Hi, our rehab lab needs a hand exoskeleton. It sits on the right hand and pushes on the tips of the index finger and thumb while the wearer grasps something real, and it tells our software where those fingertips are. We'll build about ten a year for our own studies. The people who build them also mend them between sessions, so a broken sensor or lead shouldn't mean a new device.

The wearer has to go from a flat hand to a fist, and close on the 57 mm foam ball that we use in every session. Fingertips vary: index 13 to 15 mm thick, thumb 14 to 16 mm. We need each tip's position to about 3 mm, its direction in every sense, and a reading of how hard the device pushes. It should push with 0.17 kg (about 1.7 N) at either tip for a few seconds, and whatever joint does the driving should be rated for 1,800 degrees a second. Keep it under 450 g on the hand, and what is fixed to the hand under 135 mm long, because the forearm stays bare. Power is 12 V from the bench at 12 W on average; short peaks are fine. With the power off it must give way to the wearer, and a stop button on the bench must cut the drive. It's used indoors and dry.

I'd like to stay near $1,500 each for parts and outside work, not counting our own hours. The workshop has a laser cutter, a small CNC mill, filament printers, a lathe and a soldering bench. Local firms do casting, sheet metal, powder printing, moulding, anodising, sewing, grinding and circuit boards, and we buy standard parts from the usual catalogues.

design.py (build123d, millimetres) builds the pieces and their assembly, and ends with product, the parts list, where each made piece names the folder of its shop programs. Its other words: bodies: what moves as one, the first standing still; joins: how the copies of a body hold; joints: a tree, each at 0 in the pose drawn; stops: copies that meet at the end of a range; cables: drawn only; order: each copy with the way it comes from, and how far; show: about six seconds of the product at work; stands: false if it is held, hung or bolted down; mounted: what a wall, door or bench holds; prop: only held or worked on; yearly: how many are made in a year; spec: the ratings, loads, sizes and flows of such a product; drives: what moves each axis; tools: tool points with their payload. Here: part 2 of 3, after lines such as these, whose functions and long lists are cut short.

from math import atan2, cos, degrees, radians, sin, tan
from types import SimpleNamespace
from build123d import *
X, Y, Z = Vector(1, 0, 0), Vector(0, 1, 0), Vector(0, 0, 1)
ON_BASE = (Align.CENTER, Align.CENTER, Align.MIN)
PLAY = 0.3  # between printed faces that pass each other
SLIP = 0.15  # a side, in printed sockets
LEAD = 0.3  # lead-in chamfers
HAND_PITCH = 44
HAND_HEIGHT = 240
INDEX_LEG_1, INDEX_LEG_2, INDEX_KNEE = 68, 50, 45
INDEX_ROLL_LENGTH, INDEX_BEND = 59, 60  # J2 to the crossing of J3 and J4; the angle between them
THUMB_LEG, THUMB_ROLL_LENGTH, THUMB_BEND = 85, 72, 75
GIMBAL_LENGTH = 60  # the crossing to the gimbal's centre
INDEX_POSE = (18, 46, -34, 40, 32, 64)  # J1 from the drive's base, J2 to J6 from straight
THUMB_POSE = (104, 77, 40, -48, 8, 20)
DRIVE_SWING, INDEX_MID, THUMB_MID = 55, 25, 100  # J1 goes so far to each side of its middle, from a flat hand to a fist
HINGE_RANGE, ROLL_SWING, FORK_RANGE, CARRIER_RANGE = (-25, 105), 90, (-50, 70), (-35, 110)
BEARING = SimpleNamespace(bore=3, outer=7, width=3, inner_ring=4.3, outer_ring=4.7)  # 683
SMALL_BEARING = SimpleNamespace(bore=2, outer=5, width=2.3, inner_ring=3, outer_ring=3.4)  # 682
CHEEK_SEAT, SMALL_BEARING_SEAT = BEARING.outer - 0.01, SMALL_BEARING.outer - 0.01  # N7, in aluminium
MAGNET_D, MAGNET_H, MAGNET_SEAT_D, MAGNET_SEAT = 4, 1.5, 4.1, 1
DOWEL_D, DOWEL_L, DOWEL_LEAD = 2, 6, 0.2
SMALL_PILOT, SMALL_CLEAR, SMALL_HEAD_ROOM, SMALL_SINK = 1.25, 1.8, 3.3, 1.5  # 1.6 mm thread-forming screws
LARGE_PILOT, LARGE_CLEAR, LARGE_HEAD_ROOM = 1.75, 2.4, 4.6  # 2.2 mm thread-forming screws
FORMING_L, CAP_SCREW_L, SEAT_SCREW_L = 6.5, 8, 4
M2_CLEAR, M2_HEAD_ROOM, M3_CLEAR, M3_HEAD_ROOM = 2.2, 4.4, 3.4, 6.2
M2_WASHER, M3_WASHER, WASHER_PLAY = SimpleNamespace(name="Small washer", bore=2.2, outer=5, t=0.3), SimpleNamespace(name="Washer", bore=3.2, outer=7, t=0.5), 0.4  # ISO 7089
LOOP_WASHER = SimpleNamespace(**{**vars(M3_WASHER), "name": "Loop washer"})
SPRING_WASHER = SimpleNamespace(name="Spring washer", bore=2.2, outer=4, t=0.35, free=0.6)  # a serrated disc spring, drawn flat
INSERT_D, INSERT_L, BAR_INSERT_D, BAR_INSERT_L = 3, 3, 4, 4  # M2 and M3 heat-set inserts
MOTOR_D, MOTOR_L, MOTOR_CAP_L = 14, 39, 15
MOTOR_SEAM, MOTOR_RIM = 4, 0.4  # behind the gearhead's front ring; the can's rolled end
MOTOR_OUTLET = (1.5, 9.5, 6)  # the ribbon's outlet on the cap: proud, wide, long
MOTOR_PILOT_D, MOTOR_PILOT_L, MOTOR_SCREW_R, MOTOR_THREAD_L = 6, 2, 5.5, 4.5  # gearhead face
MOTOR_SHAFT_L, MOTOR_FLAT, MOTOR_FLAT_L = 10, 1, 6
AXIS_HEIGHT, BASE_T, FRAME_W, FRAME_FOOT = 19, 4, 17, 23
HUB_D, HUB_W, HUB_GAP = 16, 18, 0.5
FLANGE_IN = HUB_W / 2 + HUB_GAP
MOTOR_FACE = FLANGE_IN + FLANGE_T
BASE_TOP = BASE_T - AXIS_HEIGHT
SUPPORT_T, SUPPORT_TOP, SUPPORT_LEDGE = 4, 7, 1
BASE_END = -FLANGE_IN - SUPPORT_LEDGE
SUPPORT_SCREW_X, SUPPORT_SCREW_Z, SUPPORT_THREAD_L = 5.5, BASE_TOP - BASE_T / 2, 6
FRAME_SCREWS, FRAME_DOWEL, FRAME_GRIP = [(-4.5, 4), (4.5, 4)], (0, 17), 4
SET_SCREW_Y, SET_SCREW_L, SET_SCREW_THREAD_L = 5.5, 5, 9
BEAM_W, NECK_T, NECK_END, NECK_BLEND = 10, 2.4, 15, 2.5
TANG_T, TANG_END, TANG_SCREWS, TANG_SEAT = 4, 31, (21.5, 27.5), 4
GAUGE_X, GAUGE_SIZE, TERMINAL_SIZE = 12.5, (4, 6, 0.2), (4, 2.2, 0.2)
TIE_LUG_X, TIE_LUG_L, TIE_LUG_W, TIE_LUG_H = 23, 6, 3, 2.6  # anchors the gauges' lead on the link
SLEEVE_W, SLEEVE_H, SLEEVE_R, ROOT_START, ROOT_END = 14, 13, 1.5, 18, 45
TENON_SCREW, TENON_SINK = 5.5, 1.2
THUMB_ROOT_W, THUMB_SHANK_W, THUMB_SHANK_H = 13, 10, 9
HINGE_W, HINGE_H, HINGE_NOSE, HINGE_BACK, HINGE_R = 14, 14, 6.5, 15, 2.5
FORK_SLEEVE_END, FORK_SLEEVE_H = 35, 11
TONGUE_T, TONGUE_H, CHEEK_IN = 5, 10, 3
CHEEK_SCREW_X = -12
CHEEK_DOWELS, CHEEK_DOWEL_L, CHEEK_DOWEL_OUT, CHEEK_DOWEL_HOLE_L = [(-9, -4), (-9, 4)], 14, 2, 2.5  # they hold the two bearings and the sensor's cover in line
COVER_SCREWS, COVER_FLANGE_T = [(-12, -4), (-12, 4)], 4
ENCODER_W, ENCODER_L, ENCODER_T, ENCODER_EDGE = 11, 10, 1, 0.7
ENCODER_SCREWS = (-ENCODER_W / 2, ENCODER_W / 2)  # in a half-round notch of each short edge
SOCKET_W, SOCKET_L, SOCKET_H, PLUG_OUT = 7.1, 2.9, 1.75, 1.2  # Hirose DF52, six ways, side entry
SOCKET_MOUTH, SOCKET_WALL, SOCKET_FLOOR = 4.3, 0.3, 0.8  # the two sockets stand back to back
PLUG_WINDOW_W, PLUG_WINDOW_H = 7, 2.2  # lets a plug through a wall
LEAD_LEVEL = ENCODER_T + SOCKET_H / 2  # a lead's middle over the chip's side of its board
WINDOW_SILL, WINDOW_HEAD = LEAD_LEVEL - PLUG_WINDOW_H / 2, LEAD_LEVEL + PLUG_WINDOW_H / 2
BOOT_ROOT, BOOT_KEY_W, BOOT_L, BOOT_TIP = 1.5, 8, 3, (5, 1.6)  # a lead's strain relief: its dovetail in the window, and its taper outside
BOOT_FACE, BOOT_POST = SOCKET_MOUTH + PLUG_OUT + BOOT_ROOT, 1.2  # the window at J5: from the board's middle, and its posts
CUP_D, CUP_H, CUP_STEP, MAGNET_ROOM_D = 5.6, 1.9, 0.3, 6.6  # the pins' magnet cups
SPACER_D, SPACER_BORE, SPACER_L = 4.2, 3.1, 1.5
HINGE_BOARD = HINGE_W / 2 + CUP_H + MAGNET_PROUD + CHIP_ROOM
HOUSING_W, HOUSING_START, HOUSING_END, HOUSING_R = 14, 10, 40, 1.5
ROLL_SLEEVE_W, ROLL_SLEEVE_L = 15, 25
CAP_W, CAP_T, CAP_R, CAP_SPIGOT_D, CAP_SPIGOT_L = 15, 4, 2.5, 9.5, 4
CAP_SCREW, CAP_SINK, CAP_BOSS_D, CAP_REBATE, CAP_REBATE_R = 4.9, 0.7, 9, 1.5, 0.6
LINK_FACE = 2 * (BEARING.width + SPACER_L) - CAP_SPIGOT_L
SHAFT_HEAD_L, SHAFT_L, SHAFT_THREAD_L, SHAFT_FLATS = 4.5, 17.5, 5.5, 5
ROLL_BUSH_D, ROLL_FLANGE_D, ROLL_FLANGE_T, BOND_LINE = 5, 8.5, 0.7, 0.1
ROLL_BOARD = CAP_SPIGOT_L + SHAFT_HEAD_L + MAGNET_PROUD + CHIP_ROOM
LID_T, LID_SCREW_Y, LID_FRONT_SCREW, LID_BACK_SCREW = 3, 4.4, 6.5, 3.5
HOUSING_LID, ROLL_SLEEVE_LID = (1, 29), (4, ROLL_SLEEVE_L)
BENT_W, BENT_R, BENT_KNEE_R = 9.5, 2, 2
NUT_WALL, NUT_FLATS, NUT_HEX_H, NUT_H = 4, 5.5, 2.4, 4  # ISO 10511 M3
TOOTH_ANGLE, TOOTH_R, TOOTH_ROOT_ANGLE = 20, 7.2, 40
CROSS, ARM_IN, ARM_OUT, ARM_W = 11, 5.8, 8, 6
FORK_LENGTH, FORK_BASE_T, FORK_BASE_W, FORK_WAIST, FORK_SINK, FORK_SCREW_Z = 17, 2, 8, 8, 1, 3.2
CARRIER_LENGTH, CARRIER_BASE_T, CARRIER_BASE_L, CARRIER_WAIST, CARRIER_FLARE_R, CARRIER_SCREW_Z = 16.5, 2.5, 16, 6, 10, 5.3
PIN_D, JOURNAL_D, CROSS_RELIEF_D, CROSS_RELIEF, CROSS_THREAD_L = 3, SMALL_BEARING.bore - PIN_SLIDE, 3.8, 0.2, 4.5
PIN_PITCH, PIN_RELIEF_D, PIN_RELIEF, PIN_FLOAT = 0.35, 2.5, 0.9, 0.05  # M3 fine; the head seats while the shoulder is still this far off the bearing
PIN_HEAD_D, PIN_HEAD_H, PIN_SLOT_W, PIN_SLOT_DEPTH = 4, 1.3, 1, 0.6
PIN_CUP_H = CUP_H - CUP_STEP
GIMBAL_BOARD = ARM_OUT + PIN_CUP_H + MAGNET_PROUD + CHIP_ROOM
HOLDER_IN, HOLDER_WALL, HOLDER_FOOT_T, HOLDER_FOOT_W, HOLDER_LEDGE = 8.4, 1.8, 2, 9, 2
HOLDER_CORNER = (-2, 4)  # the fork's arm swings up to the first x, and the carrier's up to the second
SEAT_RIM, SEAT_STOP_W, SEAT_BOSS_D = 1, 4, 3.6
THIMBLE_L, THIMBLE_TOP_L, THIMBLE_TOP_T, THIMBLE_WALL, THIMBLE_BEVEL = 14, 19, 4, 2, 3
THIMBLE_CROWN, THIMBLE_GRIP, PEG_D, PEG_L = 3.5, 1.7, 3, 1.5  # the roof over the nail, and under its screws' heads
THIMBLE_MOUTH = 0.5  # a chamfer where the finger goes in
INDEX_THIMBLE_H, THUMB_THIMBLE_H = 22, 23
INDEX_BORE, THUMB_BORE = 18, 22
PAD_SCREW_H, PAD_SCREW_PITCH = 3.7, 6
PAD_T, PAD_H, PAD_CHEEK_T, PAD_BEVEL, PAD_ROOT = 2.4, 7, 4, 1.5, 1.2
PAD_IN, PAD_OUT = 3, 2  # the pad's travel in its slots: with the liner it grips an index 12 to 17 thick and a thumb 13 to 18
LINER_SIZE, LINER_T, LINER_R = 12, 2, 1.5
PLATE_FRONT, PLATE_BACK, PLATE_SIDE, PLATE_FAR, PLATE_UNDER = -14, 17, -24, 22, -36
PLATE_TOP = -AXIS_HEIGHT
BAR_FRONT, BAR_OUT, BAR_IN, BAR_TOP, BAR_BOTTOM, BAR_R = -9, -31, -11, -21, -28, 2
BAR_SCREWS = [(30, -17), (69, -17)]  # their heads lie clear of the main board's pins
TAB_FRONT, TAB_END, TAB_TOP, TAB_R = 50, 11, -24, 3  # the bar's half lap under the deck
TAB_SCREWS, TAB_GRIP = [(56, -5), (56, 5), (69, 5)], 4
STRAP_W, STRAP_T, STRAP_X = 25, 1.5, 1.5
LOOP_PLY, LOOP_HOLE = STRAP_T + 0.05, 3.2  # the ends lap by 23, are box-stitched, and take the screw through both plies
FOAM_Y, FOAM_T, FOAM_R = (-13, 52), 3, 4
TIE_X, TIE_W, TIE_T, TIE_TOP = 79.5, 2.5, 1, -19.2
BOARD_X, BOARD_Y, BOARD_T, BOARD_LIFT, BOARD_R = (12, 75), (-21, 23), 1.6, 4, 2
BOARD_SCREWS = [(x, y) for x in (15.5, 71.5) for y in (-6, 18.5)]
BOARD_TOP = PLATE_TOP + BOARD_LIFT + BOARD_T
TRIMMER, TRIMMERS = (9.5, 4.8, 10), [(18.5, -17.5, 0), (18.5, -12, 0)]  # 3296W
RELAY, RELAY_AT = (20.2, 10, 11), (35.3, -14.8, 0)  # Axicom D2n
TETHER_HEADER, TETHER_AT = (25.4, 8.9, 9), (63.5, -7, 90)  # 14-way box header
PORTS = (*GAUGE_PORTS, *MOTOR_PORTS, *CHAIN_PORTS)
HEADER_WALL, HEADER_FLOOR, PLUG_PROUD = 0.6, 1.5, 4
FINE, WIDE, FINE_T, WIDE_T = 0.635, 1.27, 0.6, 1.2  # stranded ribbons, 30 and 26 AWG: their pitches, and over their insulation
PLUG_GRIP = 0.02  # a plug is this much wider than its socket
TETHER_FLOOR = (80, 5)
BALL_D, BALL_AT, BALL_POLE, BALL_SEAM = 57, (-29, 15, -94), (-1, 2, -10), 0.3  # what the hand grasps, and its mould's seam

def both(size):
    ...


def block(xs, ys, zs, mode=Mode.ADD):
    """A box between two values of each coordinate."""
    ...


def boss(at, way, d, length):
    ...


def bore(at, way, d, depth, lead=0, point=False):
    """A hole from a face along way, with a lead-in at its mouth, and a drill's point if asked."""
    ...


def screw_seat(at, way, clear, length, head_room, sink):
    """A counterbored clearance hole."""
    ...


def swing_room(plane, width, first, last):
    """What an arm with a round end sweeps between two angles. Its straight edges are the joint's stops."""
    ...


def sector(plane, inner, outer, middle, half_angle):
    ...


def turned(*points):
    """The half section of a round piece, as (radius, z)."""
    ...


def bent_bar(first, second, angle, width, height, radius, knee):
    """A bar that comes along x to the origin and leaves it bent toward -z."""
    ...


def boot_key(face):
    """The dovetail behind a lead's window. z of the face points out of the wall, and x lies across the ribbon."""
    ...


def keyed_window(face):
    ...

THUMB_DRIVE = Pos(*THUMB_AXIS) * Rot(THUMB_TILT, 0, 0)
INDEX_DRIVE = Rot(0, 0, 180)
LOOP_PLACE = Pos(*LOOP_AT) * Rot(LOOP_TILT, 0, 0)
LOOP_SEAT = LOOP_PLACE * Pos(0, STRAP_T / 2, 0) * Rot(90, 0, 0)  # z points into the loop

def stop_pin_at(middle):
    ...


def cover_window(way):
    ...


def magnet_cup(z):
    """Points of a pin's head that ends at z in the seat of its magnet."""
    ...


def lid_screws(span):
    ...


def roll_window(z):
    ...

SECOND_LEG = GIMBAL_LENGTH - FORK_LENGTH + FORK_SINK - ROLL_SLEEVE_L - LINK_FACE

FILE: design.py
def bent_link(roll_length, bend):
    """Joins J3 and J4. Each end has a seat for its bush, a nut slot that opens toward +y, and a stop tooth on the inside of the bend."""
    first = roll_length - HOUSING_END - LINK_FACE
    with BuildPart() as tooth:
        extrude(sector(Plane.YZ.offset(CAP_T - CAP_REBATE + PLAY), CAP_BOSS_D / 2 + PLAY, TOOTH_R, -90, TOOTH_ANGLE), LINK_FACE - CAP_T + CAP_REBATE - PLAY)
        extrude(sector(Plane.YZ.offset(LINK_FACE), CAP_BOSS_D / 2 - 1, TOOTH_R, -90, TOOTH_ROOT_ANGLE), NUT_WALL)
    with BuildPart() as room:
        boss((LINK_FACE, 0, 0), X, BEARING.bore + 0.2, SHAFT_L - CAP_SPIGOT_L - LINK_FACE + 1)
        boss((LINK_FACE, 0, 0), X, ROLL_BUSH_D + 2 * BOND_LINE, NUT_WALL)
        with BuildSketch(Plane.YZ.offset(LINK_FACE + NUT_WALL)):
            RegularPolygon(NUT_FLATS / 2 + SLIP, 6, major_radius=False)
            Rectangle(BENT_W, NUT_FLATS + 2 * SLIP, align=(Align.MIN, Align.CENTER))
        extrude(amount=NUT_H + 2 * SLIP)
    with BuildPart() as link:
        add(bent_bar(first, SECOND_LEG, bend, BENT_W, BENT_W, BENT_R, BENT_KNEE_R))
        for end, turn in ((Pos(-first - LINK_FACE, 0, 0), 0), (Rot(0, bend, 0) * Pos(SECOND_LEG + LINK_FACE, 0, 0) * Rot(0, 0, 180), 180)):
            add(end * tooth.part)
            add(end * Rot(turn, 0, 0) * room.part, mode=Mode.SUBTRACT)
    return link.part


def make_index_bent_link():
    return bent_link(INDEX_ROLL_LENGTH, INDEX_BEND)


def make_thumb_bent_link():
    return bent_link(THUMB_ROLL_LENGTH, THUMB_BEND)


# ---------------------------------------------------------------- Gimbal and thimbles
def make_gimbal_fork():
    floor = FORK_BASE_T - FORK_LENGTH
    with BuildPart() as fork:
        with BuildSketch():
            half = [(0, ARM_W / 2), (-FORK_WAIST, ARM_W / 2), (floor, FORK_BASE_W / 2), (-FORK_LENGTH, FORK_BASE_W / 2)]
            Polygon(*half, *[(x, -y) for x, y in reversed(half)], align=None)
            Circle(ARM_W / 2)
        extrude(amount=ARM_OUT, both=True)
        block((floor, ARM_W), both(FORK_BASE_W), both(2 * ARM_IN), Mode.SUBTRACT)
        bore((0, 0, -ARM_OUT), Z, PIN_D, 2 * ARM_OUT)
        for z in (-FORK_SCREW_Z, FORK_SCREW_Z):
            bore((floor, 0, z), -X, LARGE_CLEAR, FORK_BASE_T)
    return fork.part


INDEX_FORK_SWING, THUMB_FORK_SWING = [180 - limit for limit in reversed(FORK_RANGE)], [180 + limit for limit in FORK_RANGE]
CARRIER_SWING = [-limit for limit in reversed(CARRIER_RANGE)]


def cross_block(fork_swing):
    """A cube with four bearing seats. What the arms don't sweep stands up as the stops of J5 and J6"""
    with BuildPart() as cross:
        Box(CROSS, CROSS, 2 * ARM_OUT)
        Box(CROSS, 2 * ARM_OUT, CROSS)
        for plane, swing in ((Plane.XY, fork_swing), (Plane.XZ, CARRIER_SWING)):
            for way in (-1, 1):
                extrude(swing_room(plane.offset(way * CROSS / 2), ARM_W, *swing), ARM_OUT - CROSS / 2, dir=way * plane.z_dir, mode=Mode.SUBTRACT)
        for way in (Y, -Y, Z, -Z):
            bore(way * CROSS / 2, -way, SMALL_BEARING_SEAT, SMALL_BEARING.width, 0.2)
            bore(way * CROSS / 2, -way, CROSS_RELIEF_D, SMALL_BEARING.width + CROSS_RELIEF)
        bore(X * CROSS / 2, -X, 2, CROSS_THREAD_L + 1.5, point=True)
    return cross.part


def make_index_cross_block():
    return cross_block(INDEX_FORK_SWING)


def make_thumb_cross_block():
    return cross_block(THUMB_FORK_SWING)


def pin_shank():
    """Points of a gimbal pin from its tip to its head at z = 0: journal, shoulder, thread and relief."""
    shoulder, r, neck = CROSS / 2 + PIN_FLOAT - ARM_OUT, PIN_D / 2, PIN_RELIEF_D / 2
    tip = CROSS / 2 - SMALL_BEARING.width - ARM_OUT
    return [(0, tip), (JOURNAL_D / 2 - 0.2, tip), (JOURNAL_D / 2, tip + 0.2), (JOURNAL_D / 2, shoulder), (neck, shoulder), (r, shoulder + r - neck), (r, -PIN_RELIEF), (neck, -PIN_RELIEF), (neck, 0)]


def make_gimbal_pin():
    r = PIN_HEAD_D / 2
    with BuildPart() as pin:
        revolve(turned(*pin_shank(), (r, 0), (r, PIN_HEAD_H - 0.2), (r - 0.2, PIN_HEAD_H), (0, PIN_HEAD_H)))
        block(both(PIN_HEAD_D), both(PIN_SLOT_W), (PIN_HEAD_H - PIN_SLOT_DEPTH, PIN_HEAD_H), Mode.SUBTRACT)
    return pin.part


def make_magnet_pin():
    """A forked bit takes the slot in its rim with the magnet in place."""
    with BuildPart() as pin:
        revolve(turned(*pin_shank(), (CUP_D / 2, 0), *magnet_cup(PIN_CUP_H), (0, PIN_CUP_H - MAGNET_SEAT)))
        block(both(CUP_D), both(PIN_SLOT_W), (PIN_CUP_H - MAGNET_SEAT, PIN_CUP_H), Mode.SUBTRACT)
    return pin.part


def board_seat():
    """A tray across z with a pocket for an encoder board: a rail and a screw boss on each side, a stop at each end."""
    top, floor = GIMBAL_BOARD + ENCODER_T, HOLDER_IN + HOLDER_WALL
    wide, long = ENCODER_W + 2 * SLIP, ENCODER_L + 2 * SLIP
    with BuildPart() as seat:
        block(both(wide + 2 * SEAT_RIM), both(ENCODER_L), (HOLDER_IN, top))
        block(both(SEAT_STOP_W), both(long + 2 * SEAT_RIM), (HOLDER_IN, top))
        block(both(ENCODER_W - 2 * ENCODER_EDGE), both(ENCODER_L - 3 * ENCODER_EDGE), (floor, GIMBAL_BOARD), Mode.SUBTRACT)
        for x in ENCODER_SCREWS:
            boss((x, 0, HOLDER_IN), Z, SEAT_BOSS_D, GIMBAL_BOARD - HOLDER_IN)
        block(both(wide), both(long), (GIMBAL_BOARD, top), Mode.SUBTRACT)
        bore((0, 0, HOLDER_IN), Z, MAGNET_ROOM_D, HOLDER_WALL)
        for x in ENCODER_SCREWS:
            block((x, 1.5 * x), both(SEAT_BOSS_D), (GIMBAL_BOARD, top), Mode.SUBTRACT)
    return seat.part


def fork_seat(side):
    return Rot(0, 0, 90 - 90 * side)  # the outgoing socket toward J6's side


def carrier_seat(side):
    return Rot(-90 * side, 0, 0) * fork_seat(side)  # the incoming socket toward J5's side


def holder_window(side):
    return Plane((0, -side * BOOT_FACE, GIMBAL_BOARD + LEAD_LEVEL), x_dir=X, z_dir=-side * Y)


def make_index_holder():
    """Carries the boards of J5 and J6, and the boot of J5's incoming lead between two posts. Its ledge lies on the cross block's upper stop and keeps it from turning."""
    half, roof, edge = CROSS / 2, HOLDER_IN + HOLDER_WALL, ENCODER_W / 2 + SLIP + SEAT_RIM
    seats = (fork_seat(-1), carrier_seat(-1))
    with BuildPart() as holder:
        block((half, half + HOLDER_FOOT_T), both(HOLDER_FOOT_W), (-3, roof))
        chamfer(holder.edges().filter_by(Axis.Y).group_by(Axis.Z)[-1].sort_by(Axis.X)[-1], 1)
        block((half - HOLDER_LEDGE, half), both(HOLDER_FOOT_W), (ARM_OUT, roof))
        add([seat * board_seat() for seat in seats])
        block((-edge, HOLDER_CORNER[1]), (-GIMBAL_BOARD, -ENCODER_L / 2), (HOLDER_IN, GIMBAL_BOARD))
        block((HOLDER_CORNER[0], edge), (-GIMBAL_BOARD, -HOLDER_IN), (ENCODER_L / 2, GIMBAL_BOARD))
        porch = (ENCODER_L / 2 + SLIP, BOOT_FACE)
        block(both(BOOT_KEY_W + 2 * BOOT_POST), porch, (roof, GIMBAL_BOARD + WINDOW_HEAD))
        block(both(PLUG_WINDOW_W), porch, (GIMBAL_BOARD + WINDOW_SILL, GIMBAL_BOARD + WINDOW_HEAD), Mode.SUBTRACT)
        block(both(BOOT_KEY_W), (porch[0], BOOT_FACE - BOOT_ROOT), (GIMBAL_BOARD + WINDOW_SILL, GIMBAL_BOARD + WINDOW_HEAD), Mode.SUBTRACT)
        keyed_window(holder_window(-1))
        bore((half, 0, 0), X, M2_CLEAR, HOLDER_FOOT_T)
        for seat in seats:
            for x in ENCODER_SCREWS:
                bore((seat * Pos(x, 0, GIMBAL_BOARD)).position, -Plane(seat).z_dir, SMALL_PILOT, SEAT_SCREW_L - ENCODER_T + 0.6)
    return holder.part


def make_thumb_holder():
    with BuildPart() as holder:
        add(make_index_holder())
        mirror(about=Plane.XZ, mode=Mode.REPLACE)
    return holder.part


def make_carrier():
    floor = CARRIER_LENGTH - CARRIER_BASE_T
    with BuildPart() as carrier:
        with BuildSketch(Plane.XZ):
            with BuildLine():
                CenterArc((0, 0), ARM_W / 2, 90, 90)
                Line((0, ARM_W / 2), (CARRIER_WAIST, ARM_W / 2))
                RadiusArc((CARRIER_WAIST, ARM_W / 2), (floor, CARRIER_BASE_L / 2), -CARRIER_FLARE_R)
                Polyline((floor, CARRIER_BASE_L / 2), (CARRIER_LENGTH, CARRIER_BASE_L / 2), (CARRIER_LENGTH, 0))
                mirror(about=Plane.XZ)
            make_face()
        extrude(amount=ARM_OUT, both=True)
        block((-ARM_W, floor), both(2 * ARM_IN), both(CARRIER_BASE_L), Mode.SUBTRACT)
        bore((0, -ARM_OUT, 0), Y, PIN_D, 2 * ARM_OUT)
        for z, d in ((-CARRIER_SCREW_Z, 2), (0, PEG_D), (CARRIER_SCREW_Z, 2)):
            bore((floor, 0, z), X, d, CARRIER_BASE_T)
    return carrier.part


RING_MIDDLE = (THIMBLE_L - THIMBLE_TOP_L) / 2
PAD_SCREWS = (RING_MIDDLE - PAD_SCREW_PITCH / 2, RING_MIDDLE + PAD_SCREW_PITCH / 2)


def thimble(bore_d, height):
    """An arch from the carrier's face at x = 0; the finger passes along z. The roof runs on over the nail. With the pad off, a driver reaches both its screws."""
    half, inside, centre = bore_d / 2 + THIMBLE_WALL, bore_d / 2, THIMBLE_CROWN + bore_d / 2
    side = [(0, ARM_OUT), (THIMBLE_TOP_T, ARM_OUT + 0.5), (THIMBLE_TOP_T + THIMBLE_BEVEL, half), (height - 0.5, half), (height, half - 0.5)]
    with BuildPart() as arch:
        with BuildSketch(Plane.XY.offset(-THIMBLE_TOP_L / 2)):
            Polygon(*[(x, -y) for x, y in side], *reversed(side), align=None)
            with BuildLine():
                ThreePointArc((centre, -inside), (THIMBLE_CROWN, 0), (centre, inside))
                Polyline((centre, inside), (height, inside), (height, -inside), (centre, -inside))
            make_face(mode=Mode.SUBTRACT)
        extrude(amount=THIMBLE_TOP_L)
        chamfer([e for e in arch.edges().group_by(Axis.Z)[0] if e.center().X > 1 and abs(e.center().Y) < inside + 0.01 and e.length > THIMBLE_TOP_T + 1], THIMBLE_MOUTH)
        block((THIMBLE_TOP_T + 2, height), (-half, half), (THIMBLE_L - THIMBLE_TOP_L / 2, THIMBLE_TOP_L), Mode.SUBTRACT)
        boss((0, 0, 0), -X, PEG_D - 2 * SLIP, PEG_L)
        for z in (-CARRIER_SCREW_Z, CARRIER_SCREW_Z):
            screw_seat((centre, 0, z), -X, M2_CLEAR, centre, M2_HEAD_ROOM, centre - THIMBLE_GRIP)
        with BuildSketch(Plane.XZ.offset(-half)):
            with Locations([(height - PAD_SCREW_H + (PAD_OUT - PAD_IN) / 2, z) for z in PAD_SCREWS]):
                SlotCenterToCenter(PAD_IN + PAD_OUT, M2_CLEAR)
        extrude(amount=THIMBLE_WALL, mode=Mode.SUBTRACT)
    return arch.part


def finger_pad(bore_d, height):
    """The jaw that closes the thimble. It is pushed up until its liner grips the finger, and clamped by the two screws in its cheek."""
    half, top, cheek = bore_d / 2, height - PAD_H, bore_d / 2 - PAD_CHEEK_T
    with BuildPart() as pad:
        with BuildSketch(Plane.XY.offset(-THIMBLE_TOP_L / 2)):
            Polygon((height, PLAY - half), (height, half), (top + 0.5, half), (top, half - 0.5), (top, cheek + PAD_BEVEL), (top + PAD_BEVEL, cheek),
                    (height - PAD_T - PAD_ROOT, cheek), (height - PAD_T, cheek - PAD_ROOT), (height - PAD_T, PLAY - half), align=None)
        extrude(amount=THIMBLE_L)
        for z in PAD_SCREWS:
            bore((height - PAD_SCREW_H, half, z), -Y, INSERT_D, INSERT_L + 0.2)
    return pad.part


def make_liner():
    """Closed-cell sponge, squeezed by a third under the finger."""
    with BuildPart() as liner:
        with BuildSketch():
            RectangleRounded(LINER_SIZE, LINER_SIZE, LINER_R)
        extrude(amount=LINER_T)
    return liner.part


def make_index_thimble():
    return thimble(INDEX_BORE, INDEX_THIMBLE_H)


def make_thumb_thimble():
    return thimble(THUMB_BORE, THUMB_THIMBLE_H)


def make_index_pad():
    return finger_pad(INDEX_BORE, INDEX_THIMBLE_H)


def make_thumb_pad():
    return finger_pad(THUMB_BORE, THUMB_THIMBLE_H)


# ---------------------------------------------------------------- Boards
def make_encoder_board():
    """The chip is on the underside, over the origin; on top, the incoming socket faces -y and the outgoing one +y."""
    with BuildPart() as board:
        Box(ENCODER_W, ENCODER_L, ENCODER_T, align=ON_BASE)
        for x in ENCODER_SCREWS:
            bore((x, 0, 0), Z, SMALL_CLEAR, ENCODER_T)
    return board.part


def make_main_board():
    with BuildPart() as board:
        block(BOARD_X, BOARD_Y, (0, BOARD_T))
        fillet(board.edges().filter_by(Axis.Z), BOARD_R)
        for x, y in BOARD_SCREWS:
            bore((x, y, 0), Z, M2_CLEAR, BOARD_T)
    return board.part


# ---------------------------------------------------------------- Bought parts
def make_gearmotor():
    """Gearhead and motor, from the mounting face along +z."""
    with BuildPart() as case:
        r = MOTOR_D / 2
        revolve(turned((1.55, -MOTOR_PILOT_L), (MOTOR_PILOT_D / 2 - 0.01, -MOTOR_PILOT_L), (MOTOR_PILOT_D / 2 - 0.01, 0), (r, 0), (r, MOTOR_SEAM - LEAD), (r - LEAD, MOTOR_SEAM),
                       (r, MOTOR_SEAM + LEAD), (r, MOTOR_L - MOTOR_RIM), (r - MOTOR_RIM, MOTOR_L), (0, MOTOR_L), (0, 8), (1.55, 8)))
        for side in (-1, 1):
            bore((side * MOTOR_SCREW_R, 0, 0), Z, 2, MOTOR_THREAD_L)
    return case.part


def make_motor_encoder():
    with BuildPart() as cap:
        Cylinder(MOTOR_D / 2, MOTOR_CAP_L, align=ON_BASE)
        chamfer(cap.edges().group_by(Axis.Z)[-1], 0.8)
        bore((0, 0, MOTOR_CAP_L), -Z, MOTOR_D - 3, 0.3)
        proud, wide, long = MOTOR_OUTLET
        block((0, MOTOR_D / 2 + proud), both(wide), [MOTOR_CAP_L / 2 + v for v in both(long)])
    return cap.part


def make_motor_shaft():
    with BuildPart() as shaft:
        boss((0, 0, -MOTOR_SHAFT_L), Z, BEARING.bore - 0.01, MOTOR_SHAFT_L + 7.9)
        block(both(4), (MOTOR_FLAT, 2), (-MOTOR_SHAFT_L, MOTOR_FLAT_L - MOTOR_SHAFT_L), Mode.SUBTRACT)
    return shaft.part


def tube(outer, inner, length, edge=0):
    with BuildPart() as ring:
        Cylinder(outer / 2, length, align=ON_BASE)
        if edge:
            chamfer(ring.edges().filter_by(GeomType.CIRCLE), edge)
        if inner:
            bore((0, 0, 0), Z, inner, length)
    return ring.part


def insert(outer, thread, length):
    with BuildPart() as bush:
        boss((0, 0, 0), -Z, outer, length)
        bore((0, 0, 0), -Z, thread, length)
    return bush.part


def slab(length, width, height):
    with BuildPart() as body:
        Box(length, width, height, align=ON_BASE)
    return body.part


def cap_screw(d, length, head_d, key):
    with BuildPart() as screw:
        revolve(turned((0, -length), (0.38 * d, -length), (d / 2, 0.12 * d - length), (d / 2, 0), (head_d / 2, 0), (head_d / 2, 0.9 * d), (head_d / 2 - 0.1 * d, d), (0, d)))
        with BuildSketch(Plane.XY.offset(d)):
            RegularPolygon(key / 2, 6, major_radius=False)
        extrude(amount=-0.55 * d, mode=Mode.SUBTRACT)
    return screw.part


def sunk_screw(d, length, head_d, key):
    with BuildPart() as screw:
        revolve(turned((0, -length), (0.4 * d, -length), (d / 2, 0.1 * d - length), (d / 2, (d - head_d) / 2), (head_d / 2, 0), (0, 0)))
        with BuildSketch():
            RegularPolygon(key / 2, 6, major_radius=False)
        extrude(amount=-0.45 * d, mode=Mode.SUBTRACT)
    return screw.part


def pan_screw(d, length, head_d, head_h, pointed=False):
    tip = [(0.1 * d, -length), (d / 2, 0.8 * d - length)] if pointed else [(0.38 * d, -length), (d / 2, 0.12 * d - length)]
    with BuildPart() as screw:
        revolve(turned((0, -length), *tip, (d / 2, 0), (head_d / 2, 0), (head_d / 2, head_h), (0, head_h)))
        fillet(screw.edges().group_by(Axis.Z)[-1], 0.45 * head_h)
        with BuildSketch(Plane.XY.offset(head_h)):
            Rectangle(0.55 * head_d, 0.22 * d)
            Rectangle(0.22 * d, 0.55 * head_d)
        extrude(amount=-0.55 * head_h, mode=Mode.SUBTRACT)
    return screw.part


def button_screw(d, length, head_d, head_h, key):
    with BuildPart() as screw:
        with BuildSketch(Plane.XZ):
            with BuildLine():
                Polyline((0.2 * head_d, head_h), (0, head_h), (0, -length), (0.38 * d, -length), (d / 2, 0.12 * d - length), (d / 2, 0), (head_d / 2, 0), (head_d / 2, 0.15 * head_h))
                RadiusArc((head_d / 2, 0.15 * head_h), (0.2 * head_d, head_h), -head_d / 2)
            make_face()
        revolve()
        with BuildSketch(Plane.XY.offset(head_h)):
            RegularPolygon(key / 2, 6, major_radius=False)
        extrude(amount=-0.35 * d, mode=Mode.SUBTRACT)
    return screw.part


def make_set_screw():
    with BuildPart() as screw:
        revolve(turned((0, -SET_SCREW_L), (1.1, -SET_SCREW_L), (1.5, 0.4 - SET_SCREW_L), (1.5, 0), (0, 0)))
        with BuildSketch():
            RegularPolygon(0.75, 6, major_radius=False)
        extrude(amount=-1.5, mode=Mode.SUBTRACT)
    return screw.part


def make_nut():
    with BuildPart() as nut:
        with BuildSketch():
            RegularPolygon(NUT_FLATS / 2, 6, major_radius=False)
        extrude(amount=NUT_HEX_H)
        with Locations((0, 0, NUT_HEX_H)):
            Cone(2.6, 2.2, NUT_H - NUT_HEX_H, align=ON_BASE)
        bore((0, 0, 0), Z, 3, NUT_H)
    return nut.part


def keyed_tongue(length, width, wall):
    """The section of a plug where it enters its socket; the rib keys it."""
    with BuildSketch() as tongue:
        Rectangle(length - 2 * wall, width - 2 * wall)
        with Locations((0, width / 2 - wall)):
            Rectangle(length / 4, wall)
    return tongue.sketch


def header(length, width, height, wall=HEADER_WALL, floor=HEADER_FLOOR):
    """A shrouded socket that opens toward +z."""
    with BuildPart() as shroud:
        Box(length, width, height, align=ON_BASE)
        extrude(Pos(0, 0, floor) * keyed_tongue(length, width, wall), height, mode=Mode.SUBTRACT)
    return shroud.part


def plug(length, width, height, proud=PLUG_PROUD, wall=HEADER_WALL, floor=HEADER_FLOOR):
    with BuildPart() as body:
        extrude(Pos(0, 0, floor) * keyed_tongue(length + PLUG_GRIP, width + PLUG_GRIP, wall), height - floor)
        block(both(length - 1), both(width - 0.4), (height, height + proud))
    return body.part


def make_trimmer():
    with BuildPart() as trimmer:
        Box(*TRIMMER, align=ON_BASE)
        boss((1.4 - TRIMMER[0] / 2, 1, TRIMMER[2]), Z, 2.2, 1.5)
    return trimmer.part


def make_ball():
    with BuildPart() as ball:
        Sphere(BALL_D / 2)
        revolve(turned((BALL_D / 2 - BALL_SEAM, 0), (BALL_D / 2 + BALL_SEAM, -2 * BALL_SEAM), (BALL_D / 2 + BALL_SEAM, 2 * BALL_SEAM)), mode=Mode.SUBTRACT)
    return ball.part


def make_lead_boot():
    """Elastic adhesive, cast round a ribbon in its window. The dovetail takes a pull to the wall, and the taper spreads the bend, well clear of the crimps."""
    with BuildPart() as boot:
        for z, size in ((0, (PLUG_WINDOW_W, PLUG_WINDOW_H)), (BOOT_L, BOOT_TIP)):
            with BuildSketch(Plane.XY.offset(z)):
                RectangleRounded(*size, FINE_T)
        loft()
        extrude(boot_key(Plane.XY), PLUG_WINDOW_H / 2, both=True)
        block(both(6 * FINE), both(FINE_T), (-BOOT_ROOT, BOOT_L), Mode.SUBTRACT)
    return boot.part


def make_cable_tie():
    with BuildPart() as tie:
        with BuildSketch(Plane.YZ):
            with Locations(((BAR_OUT + BAR_IN) / 2, (TIE_TOP + BAR_BOTTOM) / 2)):
                RectangleRounded(BAR_IN - BAR_OUT + 2 * TIE_T, TIE_TOP - BAR_BOTTOM + 2 * TIE_T, 1.2)
                Rectangle(BAR_IN - BAR_OUT, TIE_TOP - BAR_BOTTOM, mode=Mode.SUBTRACT)
        extrude(amount=TIE_W / 2, both=True)
        block(both(4), (BAR_IN + TIE_T / 2, BAR_IN + 4), (BAR_BOTTOM, BAR_BOTTOM + 4))
    return tie.part


def make_lead_tie():
    """Round the bridge of its lug and the lead on it; z points away from the link."""
    under, over = TIE_T + PLAY, TIE_LUG_H + FINE_T
    with BuildPart() as tie:
        with BuildSketch(Plane.YZ):
            with Locations((0, (under + over) / 2)):
                RectangleRounded(TIE_LUG_W + 2 * TIE_T, over - under + 2 * TIE_T, 1.2)
                Rectangle(TIE_LUG_W, over - under, mode=Mode.SUBTRACT)
        extrude(amount=TIE_W / 2, both=True)
        block(both(4), (TIE_LUG_W / 2 + TIE_T / 2, TIE_LUG_W / 2 + 3.5), (PLAY, 4))
    return tie.part


# ---------------------------------------------------------------- Where each copy goes
HAND = Pos(0, 0, HAND_HEIGHT) * Rot(0, HAND_PITCH, 0)
COPIES = {}  # piece: [(place, body), ...]


def copy(piece, body, place):
    """Enters a copy of a piece on a body, and gives its name."""
    COPIES.setdefault(piece, []).append((place, body))
    return f"{piece}-{len(COPIES[piece])}"


def places(piece):
    return [place for place, _ in COPIES[piece]]


def facing(frame, at, way, across=None):
    """A place in a frame whose z points along way."""
    return frame * Location(Plane(at, x_dir=across, z_dir=way))


def spot(frame, *at):
    return [round(v, 3) for v in (frame * Pos(*at)).position]


def heading(frame, way):
    return [round(v, 5) for v in (frame * Pos(way)).position - frame.position]


def step(names, frame=None, way=None, travel=20):
    """One step of the assembly: what is put, and the way it comes from."""
    names = [names] if isinstance(names, str) else list(names)
    return {"put": names, **({"from": heading(frame, way), "travel": travel} if frame else {})}


# Thread locker cracks ABS. It is used only within the drives and on the gimbal pins, and has cured before they meet a print.
# Screws that bear on ABS or enter an insert have a dry nylon patch; M3 are tightened to 0.25 N m and M2 to 0.1 N m, 15 MPa under a washer.
# The screw of J2's pin has a dry adhesive patch, and a disc spring whose 0.25 of travel keeps the stack clamped as its faces settle.
JOINS, CAPTIVE = [], []


def screws(piece, body, frame, points, way):
    """Screws whose heads bear at the points and face along way."""
    return step([copy(piece, body, facing(frame, at, way)) for at in points], frame, way, 15)


def sems(piece, washer, body, frame, points, way):
    """The steps for screws with a captive washer, which bears at the points."""
    steps = []
    for at in points:
        place = facing(frame, at, way)
        screw = copy(piece, body, place * Pos(0, 0, washer.t))
        CAPTIVE.append({"group": f"{screw} with its washer", "steps": [step(screw), step(copy(washer.name, body, place), frame, -way, 12)]})
        steps.append(step("@" + CAPTIVE[-1]["group"], frame, way, 15))
    return steps


def held(piece, body, place, by, how):
    name = copy(piece, body, place)
    JOINS.append([name, by, how])
    return name


def bearing(kind, place, seat, seat_body, shaft_body):
    """Both rings of a bearing; the outer one is pressed into its seat."""
    return [copy(f"{kind} inner ring", shaft_body, place), held(f"{kind} outer ring", seat_body, place, seat, "press")]

def boots(body, frame, *windows):
    """The step that casts a boot in each window, which is given with its pieces."""
    names = []
    for window, *walls in windows:
        names.append(copy("Lead boot", body, frame * window.location))
        JOINS.extend([names[-1], wall, "glue"] for wall in walls)
    return {"put": names, "in_place": "poured"}


def encoder(name, body, place):
    """An encoder board with its two sockets and their plugs: their group, and where the incoming and the outgoing ribbon end."""
    board = copy("Encoder board", body, place)
    steps, ends = [step(board)], []
    for way in (-1, 1):
        back = facing(place, (0, way * (SOCKET_MOUTH - SOCKET_L), LEAD_LEVEL), way * Y, -way * X)
        sock = held("Encoder socket", body, back, board, "solder")
        steps += [step(sock, place, Z, 5), step(held("Encoder plug", body, back, sock, "press"), back, Z, 8)]
        ends.append(back * Pos(0, 0, SOCKET_L + PLUG_OUT))
    return SimpleNamespace(group={"group": name, "steps": steps}, name="@" + name, board=board, body=body, place=place, inlet=ends[0], outlet=ends[1])


def chain(name, drive, pose, middle, legs, knee, roll_length, bend, side):
    """A digit's frames. side: the y on which its gimbal has the J6 encoder."""
    d = SimpleNamespace(name=name, pose=pose, middle=middle, side=side, drive=HAND * drive)
    d.beam = d.drive * Rot(0, -pose[0], 0)
    d.root = d.beam * Rot(90 + 90 * side, 0, 0)
    d.knee = d.root * Pos(legs[0], 0, 0)
    d.hinge = d.knee * Rot(0, knee, 0) * Pos(legs[1], 0, 0)
    d.housing = d.hinge * Rot(0, pose[1], 0)
    d.bent = d.housing * Pos(roll_length, 0, 0) * Rot(pose[2], 0, 0)
    d.second_leg = d.bent * Rot(0, bend, 0) * Pos(GIMBAL_LENGTH, 0, 0)
    d.fork = d.second_leg * Rot(pose[3], 0, 0)
    d.cross = d.fork * Rot(0, 0, pose[4])
    d.carrier = d.cross * Rot(0, pose[5], 0)
    d.cap_3, d.end_3 = d.housing * Pos(HOUSING_END, 0, 0), d.bent * Pos(HOUSING_END - roll_length, 0, 0)
    d.cap_4, d.end_4 = (frame * Pos(FORK_SINK - FORK_LENGTH - ROLL_SLEEVE_L, 0, 0) * Rot(0, 0, 180) for frame in (d.fork, d.second_leg))
    d.bodies = [f"{name} {link}" for link in ("first link", "housing", "bent link", "sleeve", "cross", "thimble")]
    return d


def fit_drive(d):
    """Gearmotor, torque beam and cheek on their frame."""
    link, at = d.bodies[0], d.drive
    d.frame = copy("Drive frame", "hand", at)
    motor_place = facing(at, (0, MOTOR_FACE, 0), Y, X)
    d.motor = copy("Gearmotor", "hand", motor_place)
    d.motor_cap = copy("Motor encoder", "hand", motor_place * Pos(0, 0, MOTOR_L) * Rot(0, 0, 90 - 90 * d.side))
    d.shaft = copy("Motor shaft", link, facing(d.beam, (0, MOTOR_FACE, 0), Y, -X))
    d.torque_beam = beam = copy("Torque beam", link, d.beam)
    gauges = [held("Strain gauge", link, facing(d.beam, (GAUGE_X, 0, way * NECK_T / 2), way * Z, X), beam, "glue") for way in (1, -1)]
    terminal = held("Terminal pad", link, facing(d.beam, (GAUGE_X, -BEAM_W / 2, 0), -Y, X), beam, "glue")
    axle = held("Stub axle", link, facing(d.beam, (0, -HUB_W / 2, 0), -Y), beam, "press")
    cheek = copy("Drive cheek", "hand", at)
    rings = bearing("Bearing", facing(at, (0, -FLANGE_IN, 0), -Y), cheek, "hand", link)
    JOINS.append([rings[0], axle, "glue"])
    pin = stop_pin_at(d.middle)
    d.stop_pin = held("Dowel", "hand", facing(at, (pin.X, -FLANGE_IN - SUPPORT_T, pin.Y), Y), cheek, "glue")
    return [
        {"group": f"{d.name} beam", "steps": [step(beam), step(gauges[0], d.beam, Z, 10), step(gauges[1], d.beam, -Z, 10), step(terminal, d.beam, -Y, 10), step(axle, at, -Y, 10)]},
        {"group": f"{d.name} drive cheek", "steps": [step(cheek), step(rings, at, Y, 8), step(d.stop_pin, at, -Y, 10)]},
        {"group": f"{d.name} drive", "steps": [
            step(d.frame),
            step(held("Dowel", "hand", facing(at, (*FRAME_DOWEL, BASE_TOP), -Z), d.frame, "glue"), at, -Z, 10),
            step(held("Dowel", "hand", facing(at, (0, BASE_END - DOWEL_L / 2, SUPPORT_SCREW_Z), Y), d.frame, "glue"), at, -Y, 10),
            step([d.motor, d.motor_cap, d.shaft], at, Y, 25),
            screws("Motor screw", "hand", at, [(way * MOTOR_SCREW_R, FLANGE_IN, 0) for way in (-1, 1)], -Y),
            step(f"@{d.name} beam", at, -Y, 25),
            screws("Set screw", link, d.beam, [(0, SET_SCREW_Y, MOTOR_FLAT + SET_SCREW_L)], Z),
            step(f"@{d.name} drive cheek", at, -Y, 12),
            screws("Cheek screw", "hand", at, [(way * SUPPORT_SCREW_X, -FLANGE_IN - SUPPORT_T, SUPPORT_SCREW_Z) for way in (-1, 1)], -Y)]}]


def fit_roll(d, joint, at, end, body, housing, lid, width, span, side):
    """A roll joint: bush, nut and the cap's cartridge on the bent link, then the housing, its board, its lid and the boots. Gives the groups, the steps, the cap and the encoder."""
    link = d.bodies[2]
    cap = copy("Bearing cap", body, at)
    inner, outer = (bearing("Bearing", facing(at, (x, 0, 0), X), cap, body, link) for x in (-CAP_SPIGOT_L, LINK_FACE - SPACER_L - BEARING.width))
    between = copy("Spacer", link, facing(end, (BEARING.width - CAP_SPIGOT_L, 0, 0), X))
    shaft = copy("Roll shaft", link, facing(end, (-CAP_SPIGOT_L, 0, 0), -X))
    magnet = held("Magnet", link, facing(end, (MAGNET_SEAT - CAP_SPIGOT_L - SHAFT_HEAD_L, 0, 0), -X), shaft, "glue")
    sensor = encoder(f"{d.name} {joint} encoder", body, facing(at, (-ROLL_BOARD, 0, 0), -X, -side * Y))  # J3's ribbon comes in through the roof, J4's through the lid
    JOINS.append([sensor.board, housing, "glue"])  # the boots' adhesive takes up the play in its slots
    cover = copy(lid, body, at)
    windows = [(roll_window(-width / 2 - LID_T), cover), *([(roll_window(width / 2), housing)] if side > 0 else [])]  # J3's roof has clips instead
    groups = [sensor.group, {"group": f"{d.name} {joint} cartridge", "steps": [step(cap), step(inner, at, -X, 8), step(between, at, X, 10), step(outer, at, X, 8), step(shaft, at, -X, 20)]}]
    return groups, [
        step(held("Roll bush", link, facing(end, (LINK_FACE, 0, 0), -X), d.bent_link, "glue"), end, -X, 10),
        step(copy("Roll nut", link, facing(end, (LINK_FACE + NUT_WALL, 0, 0), X, Y)), end, -side * Y, 10),
        step(f"@{d.name} {joint} cartridge", at, -X, 15), step(magnet, at, -X, 6), step(housing, at, -X, 15),
        screws("Cap screw", body, at, [(CAP_T - CAP_SINK, y, CAP_SCREW) for y in (-CAP_SCREW, CAP_SCREW)], X),
        step(sensor.name, at, -Z, 18), step(cover, at, -Z, 10),
        screws("Small screw", body, at, [(x, side * LID_SCREW_Y, SMALL_SINK - LID_T - width / 2) for x in lid_screws(span)], -Z), boots(body, at, *windows)], cap, sensor


def fit_distal(d, bore_d, height):
    """All that lies beyond the hinge."""
    _, housing, link, sleeve, cross, tip = d.bodies
    title = d.name.title()
    d.bent_link = copy(f"{title} bent link", link, d.bent)
    d.roll_housing = copy("Roll housing", housing, d.housing)
    groups_3, steps_3, d.cap_of_3, d.encoder_3 = fit_roll(d, "J3", d.cap_3, d.end_3, housing, d.roll_housing, "Housing lid", HOUSING_W, HOUSING_LID, -1)
    groups_4, steps_4, d.cap_of_4, d.encoder_4 = fit_roll(d, "J4", d.cap_4, d.end_4, sleeve, copy("Roll sleeve", sleeve, d.cap_4), "Sleeve lid", ROLL_SLEEVE_W, ROLL_SLEEVE_LID, 1)
    d.gimbal_fork, d.holder, d.thimble_carrier = copy("Gimbal fork", sleeve, d.fork), copy(f"{title} holder", cross, d.cross), copy("Carrier", tip, d.carrier)
    d.cross_block = copy(f"{title} cross block", cross, d.cross)
    block_steps, pins = [step(d.cross_block)], {sleeve: [], tip: []}
    for way, body, sensed in ((Z, sleeve, True), (-Z, sleeve, False), (d.side * Y, tip, True), (-d.side * Y, tip, False)):
        rings = bearing("Gimbal bearing", facing(d.cross, way * CROSS / 2, -way), d.cross_block, cross, body)
        pin = copy("Magnet pin" if sensed else "Gimbal pin", body, facing(d.cross, way * ARM_OUT, way))
        block_steps.append(step(rings, d.cross, way, 6))
        pins[body].append(step(pin, d.cross, way, 12))
        if sensed:
            pins[body].append(step(held("Magnet", body, facing(d.cross, way * (ARM_OUT + PIN_CUP_H - MAGNET_SEAT), way), pin, "glue"), d.cross, way, 8))
    block_steps += [step(d.holder, d.cross, X, 15), screws("Pan screw", cross, d.cross, [(CROSS / 2 + HOLDER_FOOT_T, 0, 0)], X)]
    d.encoder_5 = encoder(f"{d.name} J5 encoder", cross, d.cross * fork_seat(d.side) * Pos(0, 0, GIMBAL_BOARD))
    d.encoder_6 = encoder(f"{d.name} J6 encoder", cross, d.cross * carrier_seat(d.side) * Pos(0, 0, GIMBAL_BOARD))
    board_steps = [entry for sensor in (d.encoder_5, d.encoder_6) for entry in (
        step(sensor.name, sensor.place, Z, 6), screws("Seat screw", cross, sensor.place, [(x, 0, ENCODER_T) for x in ENCODER_SCREWS], Z))]
    at = d.carrier * Pos(CARRIER_LENGTH, 0, 0)
    d.thimble, d.pad = copy(f"{title} thimble", tip, at), copy(f"{title} pad", tip, at)
    d.tip = spot(at, THIMBLE_CROWN + bore_d / 2, 0, RING_MIDDLE)
    pad_steps = [
        step(d.pad), step([held("Insert", tip, facing(at, (height - PAD_SCREW_H, bore_d / 2, z), Y), d.pad, "press") for z in PAD_SCREWS], at, Y, 8),
        step(held("Liner", tip, facing(at, (height - PAD_T, (PLAY - PAD_CHEEK_T - PAD_ROOT) / 2, RING_MIDDLE), -X, Y), d.pad, "glue"), at, -X, 10)]
    thimble_steps = [
        step(d.thimble, at, X, 8), screws("Pan screw", tip, at, [(THIMBLE_GRIP, 0, z) for z in (-CARRIER_SCREW_Z, CARRIER_SCREW_Z)], X), step(f"@{d.name} pad", at, X, 12),
        *sems("Pan screw", M2_WASHER, tip, at, [(height - PAD_SCREW_H, bore_d / 2 + THIMBLE_WALL, z) for z in PAD_SCREWS], Y)]
    hinge_bush = held("Hinge bush", housing, facing(d.housing, Y * TONGUE_T / 2, Y), d.roll_housing, "press")
    return [
        *groups_3, *groups_4, d.encoder_5.group, d.encoder_6.group, {"group": f"{d.name} cross", "steps": block_steps}, {"group": f"{d.name} pad", "steps": pad_steps},
        {"group": f"{d.name} distal chain", "steps": [
            step(d.bent_link), *steps_3, step(hinge_bush, d.housing, Y, 12), *steps_4, step(d.gimbal_fork, d.fork, X, 8),
            screws("Large screw", sleeve, d.fork, [(FORK_BASE_T - FORK_LENGTH, 0, z) for z in (-FORK_SCREW_Z, FORK_SCREW_Z)], X),
            step(f"@{d.name} cross", d.fork, X, 20), *pins[sleeve], step(d.thimble_carrier, d.carrier, X, 20), *pins[tip], *board_steps,
            boots(cross, d.cross, (holder_window(d.side), d.holder)), *thimble_steps]}]


def fit_hinge(d, first_steps):
    """J2, on a first link that first_steps has put together."""
    link, housing, at = d.bodies[0], d.bodies[1], d.hinge
    cheek, cover = copy("Hinge cheek", link, at), copy("Hinge cover", link, at)
    far, near = (bearing("Bearing", facing(at, way * HINGE_W / 2, -way), seat, link, housing) for way, seat in ((-Y, d.hinge_fork), (Y, cheek)))
    dowels = [held("Hinge dowel", link, facing(at, (x, CHEEK_IN + CHEEK_DOWEL_OUT - CHEEK_DOWEL_L, z), Y), d.hinge_fork, "press") for x, z in CHEEK_DOWELS]
    pin = copy("Hinge pin", housing, facing(at, -Y * HINGE_W / 2, -Y))
    pin_screw = sems("Pin screw", SPRING_WASHER, housing, at, [Y * HINGE_W / 2], Y)
    JOINS.append([f"Pin screw-{len(COPIES['Pin screw'])}", pin, "glue"])
    d.encoder_2 = encoder(f"{d.name} J2 encoder", link, facing(at, -Y * HINGE_BOARD, -Y, X))
    keeper = copy("Board keeper", link, at)
    return [
        d.encoder_2.group, {"group": f"{d.name} hinge cheek", "steps": [step(cheek), step(near, at, Y, 8)]},
        {"group": f"{d.name} hinge cover", "steps": [
            step(cover), step(d.encoder_2.name, at, Y, 10), screws("Seat screw", link, at, [(x, -HINGE_BOARD, 0) for x in ENCODER_SCREWS], Y), step(keeper, at, Y, 8),
            boots(link, at, *[(cover_window(way), cover, keeper) for way in (-1, 1)])]},
        {"group": f"{d.name} chain", "steps": [
            *first_steps, step(dowels, at, Y, 16), step(far, at, -Y, 8), step(f"@{d.name} distal chain", at, Y, 12), step(f"@{d.name} hinge cheek", at, Y, 8),
            screws("Small screw", link, at, [(CHEEK_SCREW_X, HINGE_W / 2 - SMALL_SINK, 0)], Y), step(pin, at, -Y, 18), *pin_screw,
            step(held("Magnet", housing, facing(at, -Y * (HINGE_W / 2 + CUP_H - MAGNET_SEAT), -Y), pin, "glue"), at, -Y, 6), step(f"@{d.name} hinge cover", at, -Y, 8),
            screws("Cap screw", link, at, [(x, -HINGE_W / 2 - COVER_FLANGE_T, z) for x, z in COVER_SCREWS], -Y)]}]


def mount(d, root, root_width):
    """A drive onto its seat; its chain onto the torque beam, and the gauges' lead tied to the chain."""
    d.tie = facing(d.beam, (TIE_LUG_X, -root_width / 2, 0), -Y, X)
    return [
        step(f"@{d.name} drive", d.drive, Z, 15), *sems("Frame screw", M3_WASHER, "hand", d.drive, [(x, y, -AXIS_HEIGHT - FRAME_GRIP) for x, y in FRAME_SCREWS], -Z),
    ], [step(f"@{d.name} chain", d.root, X, 18), *sems("Tang screw", M2_WASHER, d.bodies[0], d.root, [(x, 0, -TANG_SEAT) for x in TANG_SCREWS], -Z),
        {"put": [held("Lead tie", d.bodies[0], d.tie, root, "tie")], "in_place": "tied"}]


INDEX = chain("index", INDEX_DRIVE, INDEX_POSE, INDEX_MID, (INDEX_LEG_1, INDEX_LEG_2), INDEX_KNEE, INDEX_ROLL_LENGTH, INDEX_BEND, -1)
THUMB = chain("thumb", THUMB_DRIVE, THUMB_POSE, THUMB_MID, (THUMB_LEG, 0), 0, THUMB_ROLL_LENGTH, THUMB_BEND, 1)
DIGITS = (INDEX, THUMB)
PLATE, BRACKET = copy("Dorsal plate", "hand", HAND), copy("Thumb bracket", "hand", HAND)
INDEX.hinge_fork, THUMB.hinge_fork = copy("Hinge fork", INDEX.bodies[0], INDEX.hinge), copy("Thumb link", THUMB.bodies[0], THUMB.root)
PROXIMAL = held("Proximal link", INDEX.bodies[0], INDEX.knee, INDEX.hinge_fork, "glue")  # epoxy takes up the sockets' play at both its ends
ROOT_SLEEVE = held("Root sleeve", INDEX.bodies[0], INDEX.root, PROXIMAL, "glue")
INDEX_FIRST_LINK = [
    step(PROXIMAL), step(ROOT_SLEEVE, INDEX.root, -X, 15),
    screws("Large screw", INDEX.bodies[0], INDEX.root, [(ROOT_END - TENON_SCREW, TENON_SINK - SLEEVE_W / 2, 0)], -Y), step(INDEX.hinge_fork, INDEX.hinge, X, 15),
    screws("Large screw", INDEX.bodies[0], INDEX.hinge, [(TENON_SCREW - FORK_SLEEVE_END, TENON_SINK - SLEEVE_W / 2, 0)], -Y)]

BOARD_PLACE = HAND * Pos(0, 0, PLATE_TOP + BOARD_LIFT)
BOARD = copy("Main board", "hand", BOARD_PLACE)


def on_board(x, y, turn):
    return HAND * Pos(x, y, BOARD_TOP) * Rot(0, 0, turn)


BOARD_PARTS = {piece: [held(piece, "hand", on_board(*at), BOARD, "solder") for at in spots] for piece, spots in (
    ("Trimmer", TRIMMERS), ("Stop relay", [RELAY_AT]), *((f"{p.name} header", [p.at]) for p in PORTS), ("Tether header", [TETHER_AT]))}
BOARD_PLUGS = [held(f"{kind} plug", "hand", places(f"{kind} header")[0], BOARD_PARTS[f"{kind} header"][0], "press") for kind in (*(p.name for p in PORTS), "Tether")]
TETHER_END = Pos(*TETHER_FLOOR, TETHER_HEADER[1] / 2 - 0.2) * Rot(-90, 0, 0)
BALL = copy("Ball", "hand", facing(HAND, BALL_AT, BALL_POLE))
(INDEX_MOUNT, INDEX_CHAIN), (THUMB_MOUNT, THUMB_CHAIN) = mount(INDEX, ROOT_SLEEVE, SLEEVE_W), mount(THUMB, THUMB.hinge_fork, THUMB_ROOT_W)
ORDER = [
    *fit_drive(INDEX), *fit_distal(INDEX, INDEX_BORE, INDEX_THIMBLE_H), *fit_hinge(INDEX, INDEX_FIRST_LINK),
    *fit_drive(THUMB), *fit_distal(THUMB, THUMB_BORE, THUMB_THIMBLE_H), *fit_hinge(THUMB, [step(THUMB.hinge_fork)]),
    {"group": "main board", "steps": [step(BOARD), step([name for names in BOARD_PARTS.values() for name in names], HAND, Z, 10)]},
    {"group": "thumb bracket", "steps": [
        step(BRACKET), step([held("Bar insert", "hand", HAND * Pos(x, y, z), BRACKET, "press") for spots, z in ((BAR_SCREWS, BAR_TOP), (TAB_SCREWS, TAB_TOP)) for x, y in spots], HAND, Z, 8),
        step(held("Bar insert", "hand", HAND * LOOP_SEAT, BRACKET, "press"), HAND * LOOP_SEAT, Z, 8), *THUMB_MOUNT]},
    step(PLATE), step([held("Insert", "hand", HAND * Pos(x, y, PLATE_TOP), PLATE, "press") for x, y in BOARD_SCREWS], HAND, Z, 8), *INDEX_MOUNT,
    step("@thumb bracket", HAND, -Y, 40), *sems("Bar screw", M3_WASHER, "hand", HAND, [(x, y, PLATE_TOP) for x, y in BAR_SCREWS], Z),
    *sems("Button screw", M3_WASHER, "hand", HAND, [(x, y, TAB_TOP + TAB_GRIP) for x, y in TAB_SCREWS], Z),
    step([copy("Board spacer", "hand", HAND * Pos(x, y, PLATE_TOP)) for x, y in BOARD_SCREWS], HAND, Z, 8), step("@main board", HAND, Z, 30),
    screws("Board screw", "hand", HAND, [(x, y, BOARD_TOP) for x, y in BOARD_SCREWS], Z), *INDEX_CHAIN, *THUMB_CHAIN, step(BOARD_PLUGS, HAND, Z, 15),
    step(held("Hand pad", "hand", HAND * Pos(STRAP_X, sum(FOAM_Y) / 2, PLATE_UNDER - FOAM_T), PLATE, "glue"), HAND, -Z, 10),
    {"put": [copy("Palm strap", "hand", facing(HAND, (STRAP_X, 0, 0), X, Y))], "in_place": "threaded"},
    step(copy("Pull loop", "hand", HAND * LOOP_PLACE), HAND * LOOP_SEAT, Z, 15), *sems("Button screw", LOOP_WASHER, "hand", HAND * LOOP_SEAT, [(0, 0, LOOP_PLY + STRAP_T)], Z),
    {"put": [held("Cable tie", "hand", HAND * Pos(TIE_X, 0, 0), BRACKET, "tie")], "in_place": "tied"},
    step(copy("Tether plug", "hand", TETHER_END), Location(), Z, 10),
    step(BALL, HAND, -Y, 80)]
ORDER = [*CAPTIVE, *ORDER]


# ---------------------------------------------------------------- Joints
JOINTS, STOPS = [], []


def passive(d, number, frame, axis, limits, meet, after=None):
    """A free joint between two stops. after: the pose of other joints in which it can run its whole range."""
    name, now = f"{d.name} J{number}", d.pose[number - 1]
    span = [limit - now for limit in limits]
    JOINTS.append({"name": name, "type": "hinge", "on": d.bodies[number - 2], "moves": d.bodies[number - 1], "at": spot(frame, 0, 0, 0), "axis": heading(frame, axis), "range": span,
                   "holds_by": "load",  # the wearer's fingertip holds it; off the hand it swings to a stop
                   **({"after": {f"{d.name} J{k}": v for k, v in after.items()}} if after else {})})
    STOPS.extend({"joint": name, "at": end, "between": meet} for end in span)


for d in DIGITS:
    travel = sorted(d.side * (d.middle + way * DRIVE_SWING - d.pose[0]) for way in (-1, 1))
    JOINTS.append({"name": f"{d.name} J1", "type": "hinge", "on": "hand", "moves": d.bodies[0], "at": spot(d.root, 0, 0, 0), "axis": heading(d.root, Y), "range": travel})
    STOPS.extend({"joint": f"{d.name} J1", "at": end, "between": [d.torque_beam, d.stop_pin]} for end in travel)
    passive(d, 2, d.hinge, Y, HINGE_RANGE, [d.roll_housing, d.hinge_fork], {1: -45, 3: 30 - d.pose[2]})
    passive(d, 3, d.cap_3, X, (-ROLL_SWING, ROLL_SWING), [d.bent_link, d.cap_of_3], {1: -30})
    passive(d, 4, d.fork, X, (-ROLL_SWING, ROLL_SWING), [d.cap_of_4, d.bent_link], {1: -30})
    passive(d, 5, d.fork, Z, sorted(-d.side * limit for limit in FORK_RANGE), [d.cross_block, d.gimbal_fork], {1: -30, 6: -d.pose[5]})
    passive(d, 6, d.cross, Y, CARRIER_RANGE, [d.thimble_carrier, d.cross_block], {1: -30, 5: -d.pose[4]})

CLOSED = ((0, 0, 0, 0, 0, 0), (0, 0, 0, 0, 0, 0))
EASED = ((-17, 7, 0, 0, -3, -25), (-13, 2, -22, 8, 21, -31))
OPEN = ((-49, 24, 13, -11, -17, -81), (-20, 5, -34, 12, 32, -48))
SPREAD = ((-49, 27, 4, 7, -15, -76), (-30, 10, -26, -1, 29, -48))
OPPOSED = ((-40, 15, 21, -26, -19, -66), (-11, 2, -45, 25, 39, -48))
SHOW = [(EASED, 0.5), (OPEN, 0.9), (SPREAD, 0.6), (OPPOSED, 1), (EASED, 0.8), (CLOSED, 0.6), (CLOSED, 0.4), (EASED, 0.6), (CLOSED, 0.6)]


# ---------------------------------------------------------------- Ribbons
GREY, CREAM, RED = "#d3d8e0 plastic", "#e2e0d0 plastic", "#c83030 plastic"
HALF_TWIST = 180  # turns a lead's far plug over where its socket needs it


def station(body, frame, at, way, across):
    """A point that a ribbon passes: the way it runs there, and the way its width lies."""
    return SimpleNamespace(body=body, at=Vector(spot(frame, *at)), way=way and Vector(heading(frame, Vector(way))), across=Vector(heading(frame, Vector(across))))


def free(body, *points, across=(0, 1, 0)):
    """Points of a free loop, in the hand frame."""
    return [station(body, HAND, at, None, across) for at in points]


def lead(body, place, way, straight=3):
    """Where a ribbon leaves a plug (way 1) or enters it (way -1). Each wire has a crimp of its own."""
    points = [station(body, place, (0, 0, z), (0, 0, way), X) for z in (0, straight)]
    return points[::way]


def ribbon(ways, pitch, thickness, colour, stations, edge=None, twist=0):
    """A flat cable as its conductors, side by side. twist: how far it is turned about itself along its free loop."""
    rows, last = [], None
    loop = [k for k, s in enumerate(stations) if s.way is None]
    for k, s in enumerate(stations):
        before, after = stations[max(k - 1, 0)], stations[min(k + 1, len(stations) - 1)]
        way = (s.way or (s.at - before.at).normalized() + (after.at - s.at).normalized()).normalized()
        across = (s.across - way * s.across.dot(way)).normalized()
        last = -across if last and across.dot(last) < 0 else across
        share = min(max(k + 1 - loop[0], 0) / (len(loop) + 1), 1) if twist else 0
        rows.append((s.body, s.at, way, last.rotate(Axis((0, 0, 0), way), twist * share)))
    return [{"d": thickness, "finish": edge if edge and n == 0 else colour,
             "through": [[body, [round(v, 2) for v in at + across * (n - (ways - 1) / 2) * pitch], [round(v, 3) for v in way]] for body, at, way, across in rows]} for n in range(ways)]


def plug_top(at, size):
    return on_board(*at) * Pos(0, 0, size[2] + PLUG_PROUD)


def at_port(p, way):
    return lead("hand", plug_top(p.at, p.size), way)


def through_boot(face):
    """How far a lead runs straight from its plug, if its boot stands on a face so far from the board's middle."""
    return face + BOOT_L - SOCKET_MOUTH - PLUG_OUT if face else 3


def out_of(sensor, face=0):
    return lead(sensor.body, sensor.outlet, 1, through_boot(face))


def into(sensor, face=0):
    return lead(sensor.body, sensor.inlet, -1, through_boot(face))
